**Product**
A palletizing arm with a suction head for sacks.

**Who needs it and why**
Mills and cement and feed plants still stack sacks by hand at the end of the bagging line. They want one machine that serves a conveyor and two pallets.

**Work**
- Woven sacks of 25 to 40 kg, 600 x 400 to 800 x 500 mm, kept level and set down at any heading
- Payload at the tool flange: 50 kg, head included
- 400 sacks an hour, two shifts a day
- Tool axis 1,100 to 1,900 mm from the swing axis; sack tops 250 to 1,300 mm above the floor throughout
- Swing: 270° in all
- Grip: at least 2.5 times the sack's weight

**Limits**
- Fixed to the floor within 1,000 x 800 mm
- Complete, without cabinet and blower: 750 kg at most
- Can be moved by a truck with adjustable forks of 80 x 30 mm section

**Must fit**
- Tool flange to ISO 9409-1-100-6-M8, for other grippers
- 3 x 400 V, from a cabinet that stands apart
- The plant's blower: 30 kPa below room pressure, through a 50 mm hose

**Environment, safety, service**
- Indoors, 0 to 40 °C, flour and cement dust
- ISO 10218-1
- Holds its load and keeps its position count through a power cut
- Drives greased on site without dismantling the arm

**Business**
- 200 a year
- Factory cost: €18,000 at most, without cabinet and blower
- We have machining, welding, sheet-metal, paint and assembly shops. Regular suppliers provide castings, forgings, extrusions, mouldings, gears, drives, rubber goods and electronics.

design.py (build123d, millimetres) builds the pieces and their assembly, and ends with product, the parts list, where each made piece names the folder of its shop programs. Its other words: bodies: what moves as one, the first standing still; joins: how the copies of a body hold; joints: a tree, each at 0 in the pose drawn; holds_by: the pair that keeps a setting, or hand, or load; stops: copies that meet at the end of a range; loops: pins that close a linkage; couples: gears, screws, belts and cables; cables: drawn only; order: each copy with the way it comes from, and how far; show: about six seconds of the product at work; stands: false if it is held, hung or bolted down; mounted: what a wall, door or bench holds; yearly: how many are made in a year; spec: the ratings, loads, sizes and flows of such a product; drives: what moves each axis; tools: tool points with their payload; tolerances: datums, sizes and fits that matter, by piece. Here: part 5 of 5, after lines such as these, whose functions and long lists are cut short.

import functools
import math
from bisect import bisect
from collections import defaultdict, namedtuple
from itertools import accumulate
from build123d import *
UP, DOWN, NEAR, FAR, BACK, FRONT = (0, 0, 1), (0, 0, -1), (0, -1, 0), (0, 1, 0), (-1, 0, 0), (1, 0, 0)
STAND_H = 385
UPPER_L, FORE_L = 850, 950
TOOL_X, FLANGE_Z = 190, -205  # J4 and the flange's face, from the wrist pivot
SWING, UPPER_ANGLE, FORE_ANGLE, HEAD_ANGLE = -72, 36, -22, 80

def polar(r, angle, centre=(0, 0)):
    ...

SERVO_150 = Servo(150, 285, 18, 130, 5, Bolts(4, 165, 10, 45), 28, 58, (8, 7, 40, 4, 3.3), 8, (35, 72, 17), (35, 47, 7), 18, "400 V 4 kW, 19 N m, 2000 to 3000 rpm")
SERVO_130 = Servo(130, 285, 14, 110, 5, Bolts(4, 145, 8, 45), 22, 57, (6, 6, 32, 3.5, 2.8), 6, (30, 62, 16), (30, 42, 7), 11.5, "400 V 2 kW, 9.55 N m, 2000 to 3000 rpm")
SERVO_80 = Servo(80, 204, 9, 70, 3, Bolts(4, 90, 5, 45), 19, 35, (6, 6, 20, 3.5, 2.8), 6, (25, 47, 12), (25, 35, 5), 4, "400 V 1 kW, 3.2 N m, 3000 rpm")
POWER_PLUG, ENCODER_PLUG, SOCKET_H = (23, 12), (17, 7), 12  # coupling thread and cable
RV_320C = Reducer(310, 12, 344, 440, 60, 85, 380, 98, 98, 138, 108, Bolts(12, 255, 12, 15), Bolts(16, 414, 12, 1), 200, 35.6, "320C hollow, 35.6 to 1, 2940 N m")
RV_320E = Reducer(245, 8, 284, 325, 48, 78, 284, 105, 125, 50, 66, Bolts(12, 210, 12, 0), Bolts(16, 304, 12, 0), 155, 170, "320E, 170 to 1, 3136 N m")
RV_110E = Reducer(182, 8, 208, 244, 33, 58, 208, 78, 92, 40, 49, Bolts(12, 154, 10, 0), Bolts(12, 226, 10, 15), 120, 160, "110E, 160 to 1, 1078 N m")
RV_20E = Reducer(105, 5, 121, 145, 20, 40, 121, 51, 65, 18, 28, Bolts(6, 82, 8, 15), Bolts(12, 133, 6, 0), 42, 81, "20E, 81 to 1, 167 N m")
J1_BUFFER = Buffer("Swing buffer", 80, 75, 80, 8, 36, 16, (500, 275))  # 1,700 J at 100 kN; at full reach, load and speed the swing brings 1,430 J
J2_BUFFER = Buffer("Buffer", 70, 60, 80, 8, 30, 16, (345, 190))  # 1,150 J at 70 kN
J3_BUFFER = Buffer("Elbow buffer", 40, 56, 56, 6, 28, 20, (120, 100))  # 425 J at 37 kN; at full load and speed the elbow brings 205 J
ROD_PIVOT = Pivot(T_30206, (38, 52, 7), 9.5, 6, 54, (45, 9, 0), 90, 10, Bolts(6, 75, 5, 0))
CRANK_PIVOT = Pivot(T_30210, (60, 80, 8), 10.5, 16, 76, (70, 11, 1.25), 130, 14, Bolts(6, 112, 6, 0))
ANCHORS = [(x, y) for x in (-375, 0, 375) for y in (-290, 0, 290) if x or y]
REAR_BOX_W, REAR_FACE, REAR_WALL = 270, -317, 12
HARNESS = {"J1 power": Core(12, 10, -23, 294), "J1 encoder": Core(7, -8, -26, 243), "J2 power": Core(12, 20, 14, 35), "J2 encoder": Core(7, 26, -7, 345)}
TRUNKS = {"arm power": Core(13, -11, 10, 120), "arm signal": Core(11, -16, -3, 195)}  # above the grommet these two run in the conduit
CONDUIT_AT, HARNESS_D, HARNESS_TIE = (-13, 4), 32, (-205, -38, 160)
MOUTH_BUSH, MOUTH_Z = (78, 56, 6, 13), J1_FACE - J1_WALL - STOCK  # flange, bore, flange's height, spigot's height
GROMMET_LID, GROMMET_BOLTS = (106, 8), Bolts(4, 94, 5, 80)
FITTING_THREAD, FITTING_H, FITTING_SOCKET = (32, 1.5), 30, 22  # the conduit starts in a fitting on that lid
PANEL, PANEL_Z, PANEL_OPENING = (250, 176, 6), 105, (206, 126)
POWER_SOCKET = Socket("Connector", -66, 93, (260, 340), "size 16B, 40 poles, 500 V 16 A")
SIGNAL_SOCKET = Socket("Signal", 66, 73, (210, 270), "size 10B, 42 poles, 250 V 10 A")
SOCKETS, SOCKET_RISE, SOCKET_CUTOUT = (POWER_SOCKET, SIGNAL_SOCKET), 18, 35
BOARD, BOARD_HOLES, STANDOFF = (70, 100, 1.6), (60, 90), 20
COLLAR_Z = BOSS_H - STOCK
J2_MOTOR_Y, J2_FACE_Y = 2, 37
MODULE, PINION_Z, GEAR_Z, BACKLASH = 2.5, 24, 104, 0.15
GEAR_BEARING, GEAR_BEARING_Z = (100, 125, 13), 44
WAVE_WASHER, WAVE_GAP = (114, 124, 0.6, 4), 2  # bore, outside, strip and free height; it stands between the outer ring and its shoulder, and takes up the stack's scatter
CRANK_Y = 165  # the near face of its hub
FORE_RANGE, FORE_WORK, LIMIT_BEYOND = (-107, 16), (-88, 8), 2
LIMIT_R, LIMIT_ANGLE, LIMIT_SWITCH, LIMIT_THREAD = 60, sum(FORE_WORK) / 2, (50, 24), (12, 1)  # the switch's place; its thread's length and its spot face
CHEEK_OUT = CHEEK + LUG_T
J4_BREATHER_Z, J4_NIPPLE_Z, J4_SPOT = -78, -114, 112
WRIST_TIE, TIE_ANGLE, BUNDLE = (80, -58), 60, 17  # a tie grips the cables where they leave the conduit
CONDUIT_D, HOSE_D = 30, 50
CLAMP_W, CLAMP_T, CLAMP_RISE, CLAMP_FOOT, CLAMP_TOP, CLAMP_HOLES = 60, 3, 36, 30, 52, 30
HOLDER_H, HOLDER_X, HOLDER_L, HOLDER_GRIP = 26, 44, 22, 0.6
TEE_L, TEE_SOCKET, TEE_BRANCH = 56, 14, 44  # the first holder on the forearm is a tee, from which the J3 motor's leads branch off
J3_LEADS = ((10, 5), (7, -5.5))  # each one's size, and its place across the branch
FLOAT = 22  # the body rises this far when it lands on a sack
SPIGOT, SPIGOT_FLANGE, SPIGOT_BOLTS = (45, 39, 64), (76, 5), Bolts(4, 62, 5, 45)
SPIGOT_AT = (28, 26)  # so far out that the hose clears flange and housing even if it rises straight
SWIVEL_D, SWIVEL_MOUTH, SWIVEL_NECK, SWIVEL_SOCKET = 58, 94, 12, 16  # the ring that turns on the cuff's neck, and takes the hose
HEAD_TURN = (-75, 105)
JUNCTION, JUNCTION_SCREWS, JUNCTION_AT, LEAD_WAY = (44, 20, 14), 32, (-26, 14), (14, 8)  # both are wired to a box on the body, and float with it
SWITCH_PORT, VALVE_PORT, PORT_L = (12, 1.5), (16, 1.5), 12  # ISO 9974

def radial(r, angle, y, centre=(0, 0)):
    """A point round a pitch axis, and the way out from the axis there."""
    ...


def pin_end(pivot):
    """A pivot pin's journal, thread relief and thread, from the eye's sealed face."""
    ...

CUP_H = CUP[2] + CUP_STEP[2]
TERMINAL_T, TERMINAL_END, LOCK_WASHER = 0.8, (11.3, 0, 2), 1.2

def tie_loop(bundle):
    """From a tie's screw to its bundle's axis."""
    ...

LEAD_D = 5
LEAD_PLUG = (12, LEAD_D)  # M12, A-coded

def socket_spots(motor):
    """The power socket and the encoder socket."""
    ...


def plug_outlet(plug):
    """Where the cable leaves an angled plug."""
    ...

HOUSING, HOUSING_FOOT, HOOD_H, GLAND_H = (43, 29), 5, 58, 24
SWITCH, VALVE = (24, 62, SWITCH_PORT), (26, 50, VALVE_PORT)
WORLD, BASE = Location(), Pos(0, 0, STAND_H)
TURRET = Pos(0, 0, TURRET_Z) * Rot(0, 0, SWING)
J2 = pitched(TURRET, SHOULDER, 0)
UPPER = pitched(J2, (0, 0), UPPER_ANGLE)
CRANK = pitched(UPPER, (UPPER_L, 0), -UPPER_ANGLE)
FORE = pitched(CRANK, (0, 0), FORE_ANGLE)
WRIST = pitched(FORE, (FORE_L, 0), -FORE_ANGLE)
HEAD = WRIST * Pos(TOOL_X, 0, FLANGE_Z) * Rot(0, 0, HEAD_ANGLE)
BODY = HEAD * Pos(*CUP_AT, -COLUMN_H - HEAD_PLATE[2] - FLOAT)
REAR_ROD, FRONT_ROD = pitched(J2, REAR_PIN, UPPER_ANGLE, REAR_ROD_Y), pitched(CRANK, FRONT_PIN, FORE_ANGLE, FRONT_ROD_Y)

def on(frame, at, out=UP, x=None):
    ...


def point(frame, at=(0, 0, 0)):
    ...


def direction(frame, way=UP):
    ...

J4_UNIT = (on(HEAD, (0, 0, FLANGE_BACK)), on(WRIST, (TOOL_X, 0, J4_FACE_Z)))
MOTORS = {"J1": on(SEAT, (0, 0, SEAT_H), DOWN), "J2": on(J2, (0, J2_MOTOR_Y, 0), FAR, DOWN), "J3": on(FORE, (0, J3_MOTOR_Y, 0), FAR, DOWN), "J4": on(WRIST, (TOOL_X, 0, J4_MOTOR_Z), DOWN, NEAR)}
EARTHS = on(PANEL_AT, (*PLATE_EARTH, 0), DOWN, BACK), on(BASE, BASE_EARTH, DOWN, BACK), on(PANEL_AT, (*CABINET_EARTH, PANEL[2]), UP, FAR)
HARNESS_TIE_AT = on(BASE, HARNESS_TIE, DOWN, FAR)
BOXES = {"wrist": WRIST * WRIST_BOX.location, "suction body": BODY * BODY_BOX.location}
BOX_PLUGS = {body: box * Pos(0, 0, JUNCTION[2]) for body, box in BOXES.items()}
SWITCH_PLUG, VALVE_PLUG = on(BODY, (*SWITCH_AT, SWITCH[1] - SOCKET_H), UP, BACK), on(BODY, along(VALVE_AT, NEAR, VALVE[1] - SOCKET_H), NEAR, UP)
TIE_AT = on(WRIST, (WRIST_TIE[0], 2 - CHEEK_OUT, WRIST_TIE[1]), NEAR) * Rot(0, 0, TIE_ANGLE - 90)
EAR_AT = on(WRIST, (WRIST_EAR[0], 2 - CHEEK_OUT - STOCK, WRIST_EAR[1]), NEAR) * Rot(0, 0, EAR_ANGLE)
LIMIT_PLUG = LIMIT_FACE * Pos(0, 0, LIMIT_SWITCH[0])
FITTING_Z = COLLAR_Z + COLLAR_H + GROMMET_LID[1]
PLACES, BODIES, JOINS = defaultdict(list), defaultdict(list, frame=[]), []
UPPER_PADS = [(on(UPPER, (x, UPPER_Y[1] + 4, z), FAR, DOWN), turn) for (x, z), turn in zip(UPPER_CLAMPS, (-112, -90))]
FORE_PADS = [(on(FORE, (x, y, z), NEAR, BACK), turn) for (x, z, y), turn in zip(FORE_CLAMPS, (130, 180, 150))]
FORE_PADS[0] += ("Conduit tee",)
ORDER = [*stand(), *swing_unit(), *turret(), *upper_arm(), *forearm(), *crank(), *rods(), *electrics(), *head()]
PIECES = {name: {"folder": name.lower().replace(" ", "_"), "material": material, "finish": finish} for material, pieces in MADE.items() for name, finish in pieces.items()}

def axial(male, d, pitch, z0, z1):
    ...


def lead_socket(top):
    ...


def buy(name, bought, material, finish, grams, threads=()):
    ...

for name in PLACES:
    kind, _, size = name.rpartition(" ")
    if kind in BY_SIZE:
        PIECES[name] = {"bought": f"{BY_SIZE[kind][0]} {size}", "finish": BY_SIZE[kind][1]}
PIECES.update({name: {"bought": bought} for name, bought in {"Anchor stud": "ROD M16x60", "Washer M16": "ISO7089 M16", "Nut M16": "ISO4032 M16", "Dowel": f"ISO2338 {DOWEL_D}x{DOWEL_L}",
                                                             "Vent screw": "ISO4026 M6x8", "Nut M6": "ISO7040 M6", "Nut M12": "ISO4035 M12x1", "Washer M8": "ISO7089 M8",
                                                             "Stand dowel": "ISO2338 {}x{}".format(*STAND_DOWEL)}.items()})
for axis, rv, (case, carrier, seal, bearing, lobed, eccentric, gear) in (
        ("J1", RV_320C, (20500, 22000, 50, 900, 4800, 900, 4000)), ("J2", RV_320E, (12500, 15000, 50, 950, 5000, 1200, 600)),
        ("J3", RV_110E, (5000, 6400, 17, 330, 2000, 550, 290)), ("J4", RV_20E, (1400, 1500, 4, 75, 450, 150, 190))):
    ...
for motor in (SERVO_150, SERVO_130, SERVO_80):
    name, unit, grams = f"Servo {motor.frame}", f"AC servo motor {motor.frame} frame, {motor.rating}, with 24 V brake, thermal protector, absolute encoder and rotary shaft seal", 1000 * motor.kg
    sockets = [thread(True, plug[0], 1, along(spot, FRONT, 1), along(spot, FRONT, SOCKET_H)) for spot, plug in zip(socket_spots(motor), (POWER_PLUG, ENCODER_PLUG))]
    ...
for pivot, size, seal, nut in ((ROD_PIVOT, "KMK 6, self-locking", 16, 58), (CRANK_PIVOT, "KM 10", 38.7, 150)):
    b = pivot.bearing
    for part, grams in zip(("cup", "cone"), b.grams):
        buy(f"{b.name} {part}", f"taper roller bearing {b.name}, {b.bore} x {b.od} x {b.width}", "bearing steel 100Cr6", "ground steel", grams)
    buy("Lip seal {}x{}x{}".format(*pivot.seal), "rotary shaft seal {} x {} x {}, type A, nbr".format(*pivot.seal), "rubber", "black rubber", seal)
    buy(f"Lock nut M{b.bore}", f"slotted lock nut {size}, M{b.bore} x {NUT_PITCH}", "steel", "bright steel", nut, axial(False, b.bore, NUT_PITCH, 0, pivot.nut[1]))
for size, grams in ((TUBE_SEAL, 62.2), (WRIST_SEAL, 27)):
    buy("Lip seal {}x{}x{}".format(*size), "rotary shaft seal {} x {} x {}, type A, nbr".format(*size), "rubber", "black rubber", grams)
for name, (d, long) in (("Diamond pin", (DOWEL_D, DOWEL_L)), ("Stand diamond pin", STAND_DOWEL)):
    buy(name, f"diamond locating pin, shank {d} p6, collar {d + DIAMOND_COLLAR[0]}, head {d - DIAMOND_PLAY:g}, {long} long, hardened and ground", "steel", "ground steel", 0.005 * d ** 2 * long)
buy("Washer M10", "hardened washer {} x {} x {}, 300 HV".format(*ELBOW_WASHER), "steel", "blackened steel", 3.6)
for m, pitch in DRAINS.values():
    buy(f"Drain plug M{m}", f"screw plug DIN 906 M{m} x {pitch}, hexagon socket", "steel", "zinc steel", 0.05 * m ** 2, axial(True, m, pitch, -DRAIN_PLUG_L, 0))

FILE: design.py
for buffer in (J1_BUFFER, J2_BUFFER, J3_BUFFER):
    unit = f"polyurethane buffer block {buffer.wide} x {buffer.high} x {buffer.long} on a steel back, 90 Shore A"
    buy(buffer.name, unit, "rubber", "#e0a428 rubber", buffer.grams[0])
    buy(f"{buffer.name} back", unit, "steel", "zinc steel", buffer.grams[1])
buy("Tab washer", "tab washer DIN5406 MB 10", "steel", "bright steel", 14)
for ring, grams in (("outer", 180), ("inner", 127)):
    buy(f"Gear bearing {ring} ring", "thin section bearing {} x {} x {}, radial, 18.3 kN".format(*GEAR_BEARING), "bearing steel", "ground steel", grams)
buy("Grease nipple", "cone-head lubricating nipple, M6", "zinc steel", "zinc steel", 3.1, axial(True, 6, 1, -5.5, 0))
buy("Wave washer", "wave spring washer {} x {} x {}, free height {}, for a bearing of 125".format(*WAVE_WASHER), "spring steel", "blackened steel", 9)
PIECES["Wave washer"]["flexible"] = True
buy("Limit switch", "inductive safety switch M12 x 1, flush, 24 V, two OSSD outputs, on within 4 mm of steel", "brass", "nickel", 30,
    axial(True, *LIMIT_THREAD, 0, LIMIT_SWITCH[0] - 3) + lead_socket(LIMIT_SWITCH[0] + SOCKET_H))
buy("Ring terminal", "uninsulated ring terminal M5, 1.5-2.5 mm2", "copper, tinned", "tin", 0.8)
buy("Lock washer", "spring washer DIN 127 B, M5", "spring steel", "zinc steel", 0.4)
for name, bundle in (("Cable tie", BUNDLE), ("Harness tie", HARNESS_D)):
    buy(name, f"nylon cable tie 7.6 x 370 with M6 screw eye, closed on a bundle of {bundle}", "pa66", "white plastic", 5.14)
buy("Power plug", "servo power plug M23, angled, keyed, 6 poles, 630 V 28 A", "zinc", "nickel", 95, axial(False, POWER_PLUG[0], 1, 1, SOCKET_H))
buy("Encoder plug", "encoder plug M17, angled, keyed, 9 poles", "zinc", "nickel", 45, axial(False, ENCODER_PLUG[0], 1, 1, SOCKET_H))
buy("Lead plug", "moulded sensor plug M12, angled, keyed, 4 poles", "PA6", "black plastic", 14, axial(False, LEAD_PLUG[0], 1, 1, SOCKET_H))
buy("Junction box", "sensor junction box with one M12 A socket, 4 pins, and moulded leads", "PA6", "black plastic", 25, lead_socket(JUNCTION[2] + SOCKET_H))
for socket in SOCKETS:
    for part, grams in zip(("housing", "hood"), socket.grams):
        buy(f"{socket.name} {part}", f"heavy connector {socket.rating}, with levers and gland", "aluminium", "#aeb6ba paint", grams)
buy("Standoff", f"brass spacer pillar M3, male and female, {STANDOFF} long", "brass", "brass", 4, axial(False, 3, 0.5, 0, 8) + axial(True, 3, 0.5, STANDOFF, STANDOFF + 5))
buy("Conduit holder", "locking conduit clamp for 30 mm corrugated conduit, M6 insert", "PA6", "black plastic", 32, axial(False, 6, 1, 0, 9))
buy("Conduit tee", "hinged tee for 30 mm corrugated conduit, with a two-hole cable gland and M6 insert", "PA6", "black plastic", 85, axial(False, 6, 1, 0, 9))
buy("Conduit fitting", "straight conduit gland M32 x 1.5 for 30 mm corrugated conduit", "PA6", "black plastic", 22, axial(True, *FITTING_THREAD, 0.5 - GROMMET_LID[1], 0))
buy("Breather elbow", "push-in elbow M6, 6 mm tube", "brass", "nickel", 12, axial(True, 6, 1, -5, 0))
buy("Vacuum switch", "vacuum switch 24 V, 0 to -60 kPa, M12 x 1.5", "stainless steel", "blackened steel", 70, axial(True, *SWITCH_PORT, -PORT_L, 0) + lead_socket(SWITCH[1]))
buy("Release valve", "solenoid vent valve 24 V 8 W, 10 mm seat, shut without power, M16 x 1.5", "brass", "black plastic", 150, axial(True, *VALVE_PORT, -PORT_L, 0) + lead_socket(VALVE[1]))
for name, material, grams in (("Hose cuff", "rubber", 30), ("Hose swivel", "acetal (POM)", 26)):
    buy(name, "two-part swivel cuff for a 50 mm suction hose and a 45 mm spigot", material, "#b8969a plastic", grams)
buy("Hose clip", "worm-drive hose clip 40 to 60", "stainless steel", "stainless steel", 20)
for name, pivot in (("Rod pin", ROD_PIVOT), ("Crank shaft", CRANK_PIVOT)):
    PIECES[name]["threads"] = axial(True, *pin_end(pivot)[2][0])


def hinge(name, carrier, moves, frame, at=(0, 0, 0), axis=NEAR, **words):
    return {"name": name, "type": "hinge", "on": carrier, "moves": moves, "at": point(frame, at), "axis": direction(frame, axis), **words}


def driven(joint, motor, copy, ratio, rv_limit, speed):
    """The motor's torque through its gearing at 80%, within what the reducer bears; motor and reducer both give 2.5 times that for speeding up."""
    rated = min(0.8 * float(motor.rating.split(", ")[1].split()[0]) * ratio, rv_limit)
    return {"joint": joint, "by": [f"Servo {motor.frame} stator-{copy}", f"Servo {motor.frame} rotor-{copy}"], "rated": round(rated), "peak": round(2.5 * rated), "speed": speed, "brake": True}


def geared(follows, joint, ratio, gear, other):
    return {"follows": follows, "drive": joint, "ratio": ratio, "between": [gear, other], "unit": True}


J1_RATIO = RV_320C.ratio * GEAR_Z / PINION_Z
FRAMES = {"frame": BASE, "turret": TURRET, "upper arm": UPPER, "crank": CRANK, "forearm": FORE, "wrist": WRIST, "head": HEAD, "suction body": BODY, "hose swivel": BODY}


def via(body, *spots):
    """Stations of a cable, in a body's own frame: (x, y, z), or (x, y, z, way)."""
    return [(body, point(FRAMES[body], s[:3]), direction(FRAMES[body], s[3]) if s[3:] else None) for s in spots]


def holder_axis(pad, turn, *_):
    return pad * Pos(HOLDER_X, 0, CLAMP_RISE + HOLDER_H) * Rot(0, 0, turn)


def held(body, axis, *places):
    """Stations along a holder's axis."""
    return [(body, point(axis, (x, 0, 0)), direction(axis, FRONT)) for x in places or (0,)]


def into_plug(axis, body, motor, k):
    """k: 0 for the power plug, 1 for the encoder plug."""
    plug = on(MOTORS[axis], socket_spots(motor)[k], FRONT, UP)
    return [(body, point(plug, plug_outlet((POWER_PLUG, ENCODER_PLUG)[k])), direction(plug, BACK))]


def cable(d, finish, *runs):
    """Where a station has no way of its own, the cable follows the arc through its neighbours."""
    stations, through = [s for run in runs for s in run], []
    for k, (body, at, way) in enumerate(stations):
        legs = [Vector(b[1]) - Vector(a[1]) for a, b in zip(stations, stations[1:])][max(k - 1, 0):k + 1]
        through.append([body, at, way or [round(v, 4) for v in sum((leg / leg.length ** 2 for leg in legs), Vector()).normalized()]])
    return {"d": d, "finish": finish, "through": through}


def hose_tie(body, conduit, hose, way):
    """A cable tie by which the hose hangs on the conduit; both run along `way` there. It is drawn as a cord"""
    plane = Plane(conduit, Vector(way).cross(Vector(hose) - Vector(conduit)).cross(Vector(way)), way)
    stations = [(*(Vector(centre) + (plane.x_dir * u + plane.y_dir * v) * (d / 2 + 2)), tuple(plane.y_dir * u - plane.x_dir * v))
                for centre, d, angles in ((hose, HOSE_D, (-90, 0, 90)), (conduit, CONDUIT_D, (90, 180, 270))) for u, v in (polar(1, a) for a in angles)]
    return cable(2.5, "white plastic", via(body, *stations, stations[0]))


def from_terminal(at):
    return [("frame", point(at, TERMINAL_END), direction(at, FRONT))]


def in_the_tie(across, up):
    """A place in the bundle that the wrist's tie grips."""
    return [("wrist", point(TIE_AT * Pos(across, 0, up), tie_loop(BUNDLE)), direction(TIE_AT, FAR))]


def from_tee(k):
    return held("forearm", TEE * Pos(J3_LEADS[k][1], 0) * Rot(0, 0, -90), TEE_BRANCH - 12, TEE_BRANCH)


def from_conduit(across, out):
    """A place in the conduit's mouth on the wrist."""
    return held("wrist", EAR_AXIS * Pos(0, across, out), CONDUIT_END)


def at_insert(socket, z, way):
    return via("frame", (INSERT_X, socket.y, SOCKET_Z + z, way))


def carried(stations, side):
    """Planes across a line of stations (point, way); their X starts as `side` and is carried along without twist."""
    side, before, planes = Vector(side), Vector(stations[0][1]).normalized(), []
    for at, way in stations:
        way = Vector(way).normalized()
        side, before = side - (before + way) * (side.dot(way) / (1 + before.dot(way))), way
        planes.append(Plane(at, side, way))
    return planes


def up_the_tube(name, socket, z):
    """From the back of a connector through the tie, round the slack loop in the base and up the cable tube to the grommet. The swing twists it evenly."""
    core, planes = {**HARNESS, **TRUNKS}[name], carried(HARNESS_LOOP[::-1], FRONT)[::-1]
    loop = [(*plane.from_local_coords(polar((HARNESS_D - core.d) / 2, core.angle + SWING * k / len(planes))), tuple(plane.z_dir)) for k, plane in enumerate(planes)]
    return [*at_insert(socket, z, FRONT), *via("frame", *loop), *via("turret", *[(core.x, core.y, z, UP) for z in (COLLAR_Z, CONDUIT_Z if name in TRUNKS else FITTING_Z)])]


def spiral_wrap(socket):
    """It guards a cabinet cable's first bend. It is drawn as a cord"""
    arc = [radial(CABINET_BEND, 90 + 2 * k, socket.y, (HOOD_X, SOCKET_Z - CABINET_BEND)) for k in range(2, 31)]
    turns = [(Vector(at), Vector(out) * u + Vector(FAR) * v, Vector(out).cross(Vector(FAR))) for k, (at, out) in enumerate(arc) for u, v in [polar(CABINET_D / 2 + 2, 90 * k)]]
    return cable(4, "white plastic", via("frame", *[(*(at + aside), tuple(way.cross(aside) + way * 2.7)) for at, aside, way in turns]))


def coil():
    """The tool lead's turns, which stand over the junction box."""
    return via("suction body", *[(*polar(COIL_R, 90 * k, COIL_AT), COIL_Z + COIL_PITCH * k / 4, (*polar(2 * math.pi * COIL_R, 90 * k + 90), COIL_PITCH)) for k in range(-1, 4 * COIL_TURNS - 2)])


def at_plug(body, plug, way):
    return [(body, point(plug, plug_outlet(LEAD_PLUG)), direction(plug, way))]


def into_box(body, side):
    return [(body, point(BOXES[body], (JUNCTION[0] / 2, side * JUNCTION[1] / 5, JUNCTION[2] / 2)), direction(BOXES[body], BACK))]


INSERT_X, HOOD_X = REAR_FACE - PANEL[2] + 16, REAR_FACE - PANEL[2] - HOUSING[1] - HOOD_H - GLAND_H
JACKET, POWER, SIGNAL, EARTH = "black rubber", "#c8501e rubber", "#20261f rubber", "#9fb020 plastic"
TEE, EAR_AXIS, CONDUIT_END = holder_axis(*FORE_PADS[0]), EAR_AT * Pos(0, 0, HOLDER_H), HOLDER_L / 2 + 3
SOCKET_Z, CONDUIT_Z, CABINET_D, CABINET_BEND = PANEL_Z + SOCKET_RISE, FITTING_Z + FITTING_H - FITTING_SOCKET, 20, 120
HARNESS_LOOP = [(point(BASE.inverse() * HARNESS_TIE_AT, tie_loop(HARNESS_D)), FRONT), ((-50, 74, 92), (0.7, 0.62, -0.33)), ((94, 164, 62), FRONT), ((180, 80, 72), (0, -1, 0.16)),
                ((94, 0, 90), (-1, 0, 0.1)), ((0, 0, MOUTH_Z - 6), UP), ((0, 0, MOUTH_Z + 90), UP)]
COIL_AT, COIL_Z, COIL_R, COIL_PITCH, COIL_TURNS = (-7, -10), 44, 16, 5.5, 8
HOSE_TIES = [("crank", (44, 290, 156), (-27, 295, 165), (-0.1, -0.67, 0.74)), ("forearm", (288, -144, -1), (284, -197, 32), (1, 0.06, -0.14)), ("forearm", (588, -136, 14), (586, -178, -36), (1, 0.18, -0.18))]
CONDUIT_TIE = (645, -135, 16, FRONT)
HOSE_BEND = (*polar(32, 112, SPIGOT_AT), SWIVEL_MOUTH + 48, (*polar(0.92, -68), -0.38))  # where the hose starts its last bend, over the cuff

# Rails, all but the 3.6 V from the cabinet, which holds the fuses, the four drives, the brake relays and the two-channel stop circuit; the stop button there and the cell's gate cut drives and brakes.
#   400 V three-phase, 6.4 kVA: drives J1 and J2 (9.5 A, 28 A peak; two 16 A poles a phase), J3 (5 A, 15 A), J4 (2.5 A, 8 A) -> the 16B connector
#     -> power cables of 2.5, 2.5, 1.5 and 0.75 mm2 -> M23 plugs. Earth runs in each of them to its motor, and by two leads to the connector plate and the base.
#   24 V, 4 A: one relay for each brake (25, 25, 14 and 4 N m; 1.1, 1.1, 0.8, 0.5 A) -> a pair in the same power cable.
#   5 V, 0.6 A: each drive's encoder port -> the 10B connector -> shielded encoder cables -> M17 plugs.
#   3.6 V, 0.2 mA: one lithium thionyl cell, a fuse and a Schottky diode on the battery board -> four battery leads -> a pair in each encoder cable; it keeps the counts while the cabinet is off.
#     The encoders see the cell itself, less 0.2 V, and warn at 3.1 V; it is changed through its lid with the cabinet on.
#   24 V, 0.5 A: I/O board -> the 10B connector -> tool cable -> socket on the wrist -> coiled lead -> box on the suction body -> vacuum switch (input) and release valve (output).
#   24 V, 0.1 A: safety relay -> the 10B connector -> two supply cores and two channels in the tool cable -> box on the wrist -> limit switch; either channel opens the stop circuit.
# The two trunks run in the conduit, and part in its tee into the J3 leads and the J4 and tool cables.
# The blower, with its filter and shut-off valve, stands apart on a supply of its own, and runs on in a stop. Its 30 kPa on 0.041 m2 hold 1,230 N, three times a 40 kg sack.
# To let go, its valve shuts the hose and the release valve lets air into the head.
CABLES = [
    *[cable(CABINET_D, JACKET, via("frame", (HOOD_X, s.y, SOCKET_Z, BACK), (HOOD_X - CABINET_BEND, s.y, SOCKET_Z - CABINET_BEND, DOWN), (-490, s.y * 0.8, -165), (-290, s.y * 0.6, -268),
                                   (0, s.y * 0.6, -340, FRONT), (290, s.y * 0.6, -278, FRONT), (620, s.y * 0.6, -375, FRONT))) for s in SOCKETS],
    *[spiral_wrap(socket) for socket in SOCKETS],
    cable(12, POWER, up_the_tube("J1 power", POWER_SOCKET, 0), via("turret", (8, -34, 150), (-8, -66, 200)), into_plug("J1", "turret", SERVO_150, 0)),
    cable(7, SIGNAL, up_the_tube("J1 encoder", SIGNAL_SOCKET, 13), via("turret", (-14, -30, 170), (-24, -48, 260)), into_plug("J1", "turret", SERVO_150, 1)),
    cable(12, POWER, up_the_tube("J2 power", POWER_SOCKET, 18), via("turret", (44, -28, 156), (118, -82, 170), (196, -100, 170)), into_plug("J2", "turret", SERVO_150, 0)),
    cable(7, SIGNAL, up_the_tube("J2 encoder", SIGNAL_SOCKET, 24), via("turret", (60, -64, 138), (160, -125, 120), (262, -130, 160)), into_plug("J2", "turret", SERVO_150, 1)),
    cable(13, POWER, up_the_tube("arm power", POWER_SOCKET, -18)), cable(11, SIGNAL, up_the_tube("arm signal", SIGNAL_SOCKET, 0)),
    cable(CONDUIT_D, "black plastic", via("turret", *[(*CONDUIT_AT, z, UP) for z in (CONDUIT_Z, FITTING_Z + FITTING_H)]),
          via("turret", (2, 66, 226), (39, 175, 222), (89, 258, 123), (159, 279, 11), (292, 270, -25), (393, 260, 63)), *[held("upper arm", holder_axis(*pad), -HOLDER_L / 2, HOLDER_L / 2) for pad in UPPER_PADS],
          via("upper arm", (640, 296, -112)), via("crank", (84, 336, -28), (44, 290, 156), (25, 160, 222), (66, 10, 204)), via("forearm", (66, -96, 186)), held("forearm", TEE, -TEE_L / 2, TEE_SOCKET - TEE_L / 2)),
    # The loop before the wrist is 440 long between its two holders; the forearm at 107 degrees below level, which only an overrun reaches, takes 430, with bends of three diameters.
    cable(CONDUIT_D, "black plastic", held("forearm", TEE, TEE_L / 2 - TEE_SOCKET, TEE_L / 2), held("forearm", holder_axis(*FORE_PADS[1])), via("forearm", CONDUIT_TIE),
          held("forearm", holder_axis(*FORE_PADS[2])),
          via("wrist", (-141, -103, -32, (-0.43, 0.32, -0.84)), (-137, -94, -130, (0.52, -0.11, -0.85)), (-40, -113, -171, (0.96, -0.17, 0.22))), held("wrist", EAR_AXIS, -HOLDER_L / 2, CONDUIT_END)),
    cable(J3_LEADS[0][0], POWER, from_tee(0), via("forearm", (108, -136, -36), (50, -108, -104)), into_plug("J3", "forearm", SERVO_130, 0)),
    cable(J3_LEADS[1][0], SIGNAL, from_tee(1), via("forearm", (98, -148, -36), (56, -156, -100)), into_plug("J3", "forearm", SERVO_130, 1)),
    cable(8, SIGNAL, from_conduit(3, 5), in_the_tie(-3.5, 2.5), via("wrist", (106, -86, -35, (0.2, 1, 0.2)), (130, -46, -20)), into_plug("J4", "wrist", SERVO_80, 0)),
    cable(7, SIGNAL, from_conduit(1, -5), in_the_tie(0.5, -4.5), via("wrist", (120, -84, -42, (0.5, 1, 0.25)), (156, -54, -30), (198, -62, 0)), into_plug("J4", "wrist", SERVO_80, 1)),
    cable(6, "white plastic", from_conduit(-4, 4), in_the_tie(4.5, 2),  # the J4 gear room breathes into the conduit
          via("wrist", (TOOL_X - 16.8, -CHEEK_OUT - 9, J4_BREATHER_Z + 12.6, (0.8, 0, -0.6)))),
    cable(LEAD_D, JACKET, from_conduit(-7, -3), via("wrist", (106, -112, -130, DOWN), (92, -82, -162, (-0.2, 1, 0))), into_box("wrist", 1)),
    cable(LEAD_D, JACKET, at_plug("wrist", LIMIT_PLUG, FRONT), via("wrist", (54, 100, -112, (0.3, -1, -0.4)), (80, 20, -146)), into_box("wrist", -1)),
    cable(LEAD_D, JACKET, at_plug("suction body", BOX_PLUGS["suction body"], FRONT), coil(), via("wrist", (80, -56, -196, (-0.35, 0, 1))), at_plug("wrist", BOX_PLUGS["wrist"], BACK)),  # it draws out by 0.5 m
    cable(LEAD_D, JACKET, at_plug("suction body", SWITCH_PLUG, FRONT), via("suction body", (4, -33, 48, DOWN), (-8, -32, 18)), into_box("suction body", 1)),
    cable(LEAD_D, JACKET, at_plug("suction body", VALVE_PLUG, FRONT), via("suction body", (28, -134, -12, (-0.7, 0.7, 0.1)), *[(JUNCTION_AT[0], y, 3 - LEAD_WAY[1], FAR) for y in (-62, -44)]),
          into_box("suction body", -1)),
    *[cable(3, "red plastic", via("frame", (REAR_FACE + STANDOFF + 6, y, PANEL_Z - 40, FRONT), (-256 - y / 2, (y + SIGNAL_SOCKET.y) / 2, PANEL_Z - 24 - y / 5, (0, 1, 0.4))), at_insert(SIGNAL_SOCKET, -20 - y / 4, BACK))
      for y in (-21, -7, 7, 21)],  # battery leads
    cable(4, EARTH, from_terminal(EARTHS[0]), via("frame", (-294, -42, 46, (1, -0.35, -0.1)), (-268, -56, 66, (0, -0.3, 1))), at_insert(POWER_SOCKET, -34, BACK)),
    cable(4, EARTH, from_terminal(EARTHS[1]), via("frame", (-170, -62, 160)), at_insert(POWER_SOCKET, 34, BACK)),
    cable(4, JACKET, from_terminal(EARTHS[2]), via("frame", (-400, -84, -20), (-480, -84, -110), (-440, -84, -235), (-290, -80, -284, (1, 0, -0.15)), (0, -70, -350, FRONT), (290, -70, -286, FRONT),
                                                   (620, -70, -383, FRONT))),  # the cabinet's earth lead
    # Beyond its last tie the hose is a stretch hose, 0.55 m as drawn and 1.3 m at most; the head's half turn asks 0.15 m more of it, and the swivel takes the twist.
    cable(HOSE_D, "#b8969a plastic", via("frame", (1200, 560, 25 - STAND_H), (760, 640, 25 - STAND_H), (560, 330, -200)), via("upper arm", (130, 410, -190), (470, 360, -130), (760, 370, -10)),
          via("crank", (-27, 295, 165), (-57, 130, 243), (-30, -52, 208)), via("forearm", (50, -170, 112), (180, -200, 58), (350, -192, 18), (551, -188, -26), (715, -115, -78)),
          via("wrist", (-137, -35, -92), (-68, -12, -140)), via("hose swivel", HOSE_BEND, *[(*SPIGOT_AT, SWIVEL_MOUTH - h, DOWN) for h in (0, SWIVEL_SOCKET)])),  # spiral polyurethane hose, which bends to one diameter
    *[hose_tie(*tie) for tie in HOSE_TIES],
    cable(2.5, "white plastic", via("forearm", *[(CONDUIT_TIE[0], *polar(CONDUIT_D / 2 + 2, a, CONDUIT_TIE[1:3]), (0, *polar(1, a + 90))) for a in range(0, 361, 90)])),  # a plain tie
]

product = {
    "name": "Four-axis palletizing arm with a suction head for sacks",
    "yearly": 200,
    "pieces": PIECES,
    "bodies": dict(BODIES),
    "joins": JOINS,

    "joints": [hinge("swing", "frame", "turret", TURRET, axis=UP, range=[-150 - SWING, 150 - SWING]),
               hinge("shoulder", "turret", "upper arm", J2, (0, J2_FACE_Y, 0), range=[10 - UPPER_ANGLE, 122 - UPPER_ANGLE], after={"elbow": -50}),
               hinge("elbow", "upper arm", "forearm", FORE, range=[-85, 38]),
               hinge("crank", "upper arm", "crank", CRANK, (0, CRANK_Y + CRANK_PIVOT.width / 2, 0)),
               hinge("rear rod", "turret", "rear rod", REAR_ROD),
               hinge("front rod", "crank", "front rod", FRONT_ROD),
               # The links are free within this range; the limit switch trips before either end of it.
               hinge("wrist", "forearm", "wrist", WRIST, range=[FORE_ANGLE - FORE_RANGE[1], FORE_ANGLE - FORE_RANGE[0]]),
               # The bare axis's range. With this head the controller keeps to HEAD_TURN.
               hinge("tool", "wrist", "head", J4_UNIT[1], axis=UP, range=[-360, 360]),
               {"name": "float", "type": "slide", "on": "head", "moves": "suction body", "at": point(BODY), "axis": list(UP), "range": [0, FLOAT], "holds_by": "load"},
               hinge("hose swivel", "suction body", "hose swivel", BODY, (*SPIGOT_AT, SPIGOT[2] + SWIVEL_NECK / 2), UP),
               hinge("centre gear", "turret", "centre gear", TURRET, (0, 0, GEAR_BEARING_Z), UP),
               *[hinge(f"{axis} rotor", body, f"{axis} rotor", MOTORS[axis], axis=way) for axis, body, way in (("J1", "turret", DOWN), ("J2", "turret", DOWN), ("J3", "forearm", DOWN), ("J4", "wrist", DOWN))]],
    "loops": [{"between": ["rear rod", "crank"], "at": point(REAR_ROD, (UPPER_L, 0, 0)), "axis": direction(REAR_ROD, NEAR)},
              {"between": ["front rod", "wrist"], "at": point(FRONT_ROD, (FORE_L, 0, 0)), "axis": direction(FRONT_ROD, NEAR)}],
    "stops": [{"joint": "float", "at": 0, "between": ["Guide washer-1", "Guide bush-1"]}, {"joint": "float", "at": FLOAT, "between": ["Suction body-1", "Head plate-1"]}],
    "couples": [geared("centre gear", "swing", -RV_320C.ratio, "J1 reducer input sleeve-1", "J1 reducer crank-1"),
                {"follows": "J1 rotor", "drive": "centre gear", "ratio": -GEAR_Z / PINION_Z, "between": ["Pinion-1", "Centre gear-1"]},
                geared("J2 rotor", "shoulder", -RV_320E.ratio, "J2 reducer input gear-1", "J2 reducer crank-1"),
                geared("J3 rotor", "elbow", RV_110E.ratio, "J3 reducer input gear-1", "J3 reducer crank-1"),
                geared("J4 rotor", "tool", RV_20E.ratio, "J4 reducer input gear-1", "J4 reducer crank-1")],
    "drives": [driven("swing", SERVO_150, 1, J1_RATIO, 2940, 115), driven("shoulder", SERVO_150, 2, RV_320E.ratio, 3136, 105),
               driven("elbow", SERVO_130, 1, RV_110E.ratio, 1078, 112), driven("tool", SERVO_80, 1, RV_20E.ratio, 167, 220)],
    "tools": [{"on": "Tool flange-1", "at": point(HEAD), "payload_kg": 50}],  # the head's 9 kg are part of it
    "cables": CABLES,
    "order": ORDER,
    "tolerances": {"together": [["Head column", "Head plate"]]},  # screwed together on the bench, drilled and reamed for their two dowels, and kept as a numbered pair
    "show": [{"move": {"shoulder": 24, "elbow": -12}, "seconds": 1},
             {"move": {"swing": 80, "shoulder": 36, "elbow": -30, "tool": HEAD_TURN[0], "hose swivel": -HEAD_TURN[0]}, "seconds": 1.5},
             {"move": {"shoulder": 8, "elbow": -34}, "seconds": 1}, {"move": {"float": FLOAT}, "seconds": 0.2},
             {"move": {"float": 0, "shoulder": 36, "elbow": -30}, "seconds": 0.8},
             {"move": {"swing": 0, "shoulder": 0, "elbow": 0, "tool": 0, "hose swivel": 0}, "seconds": 1.8}],
    "stands": False,
    "mounted": ["Floor plate-1", *[f"Anchor stud-{k + 1}" for k in range(len(ANCHORS))]],
    "spec": {"grams": 610000, "mates": [["Tool flange-1", "PCD 100"]], "loads": [{"on": "Tool flange-1", "newtons": 500, "way": list(DOWN), "at": point(HEAD)}],
             # The air's 0.3 bar lie below the room's pressure
             "flows": [{"of": "air", "bar": 0.3, "in": point(BODY, (0, 0, 5 - CUP_H)), "out": point(BODY, (*SPIGOT_AT, SPIGOT[2] - 5))}]},
}
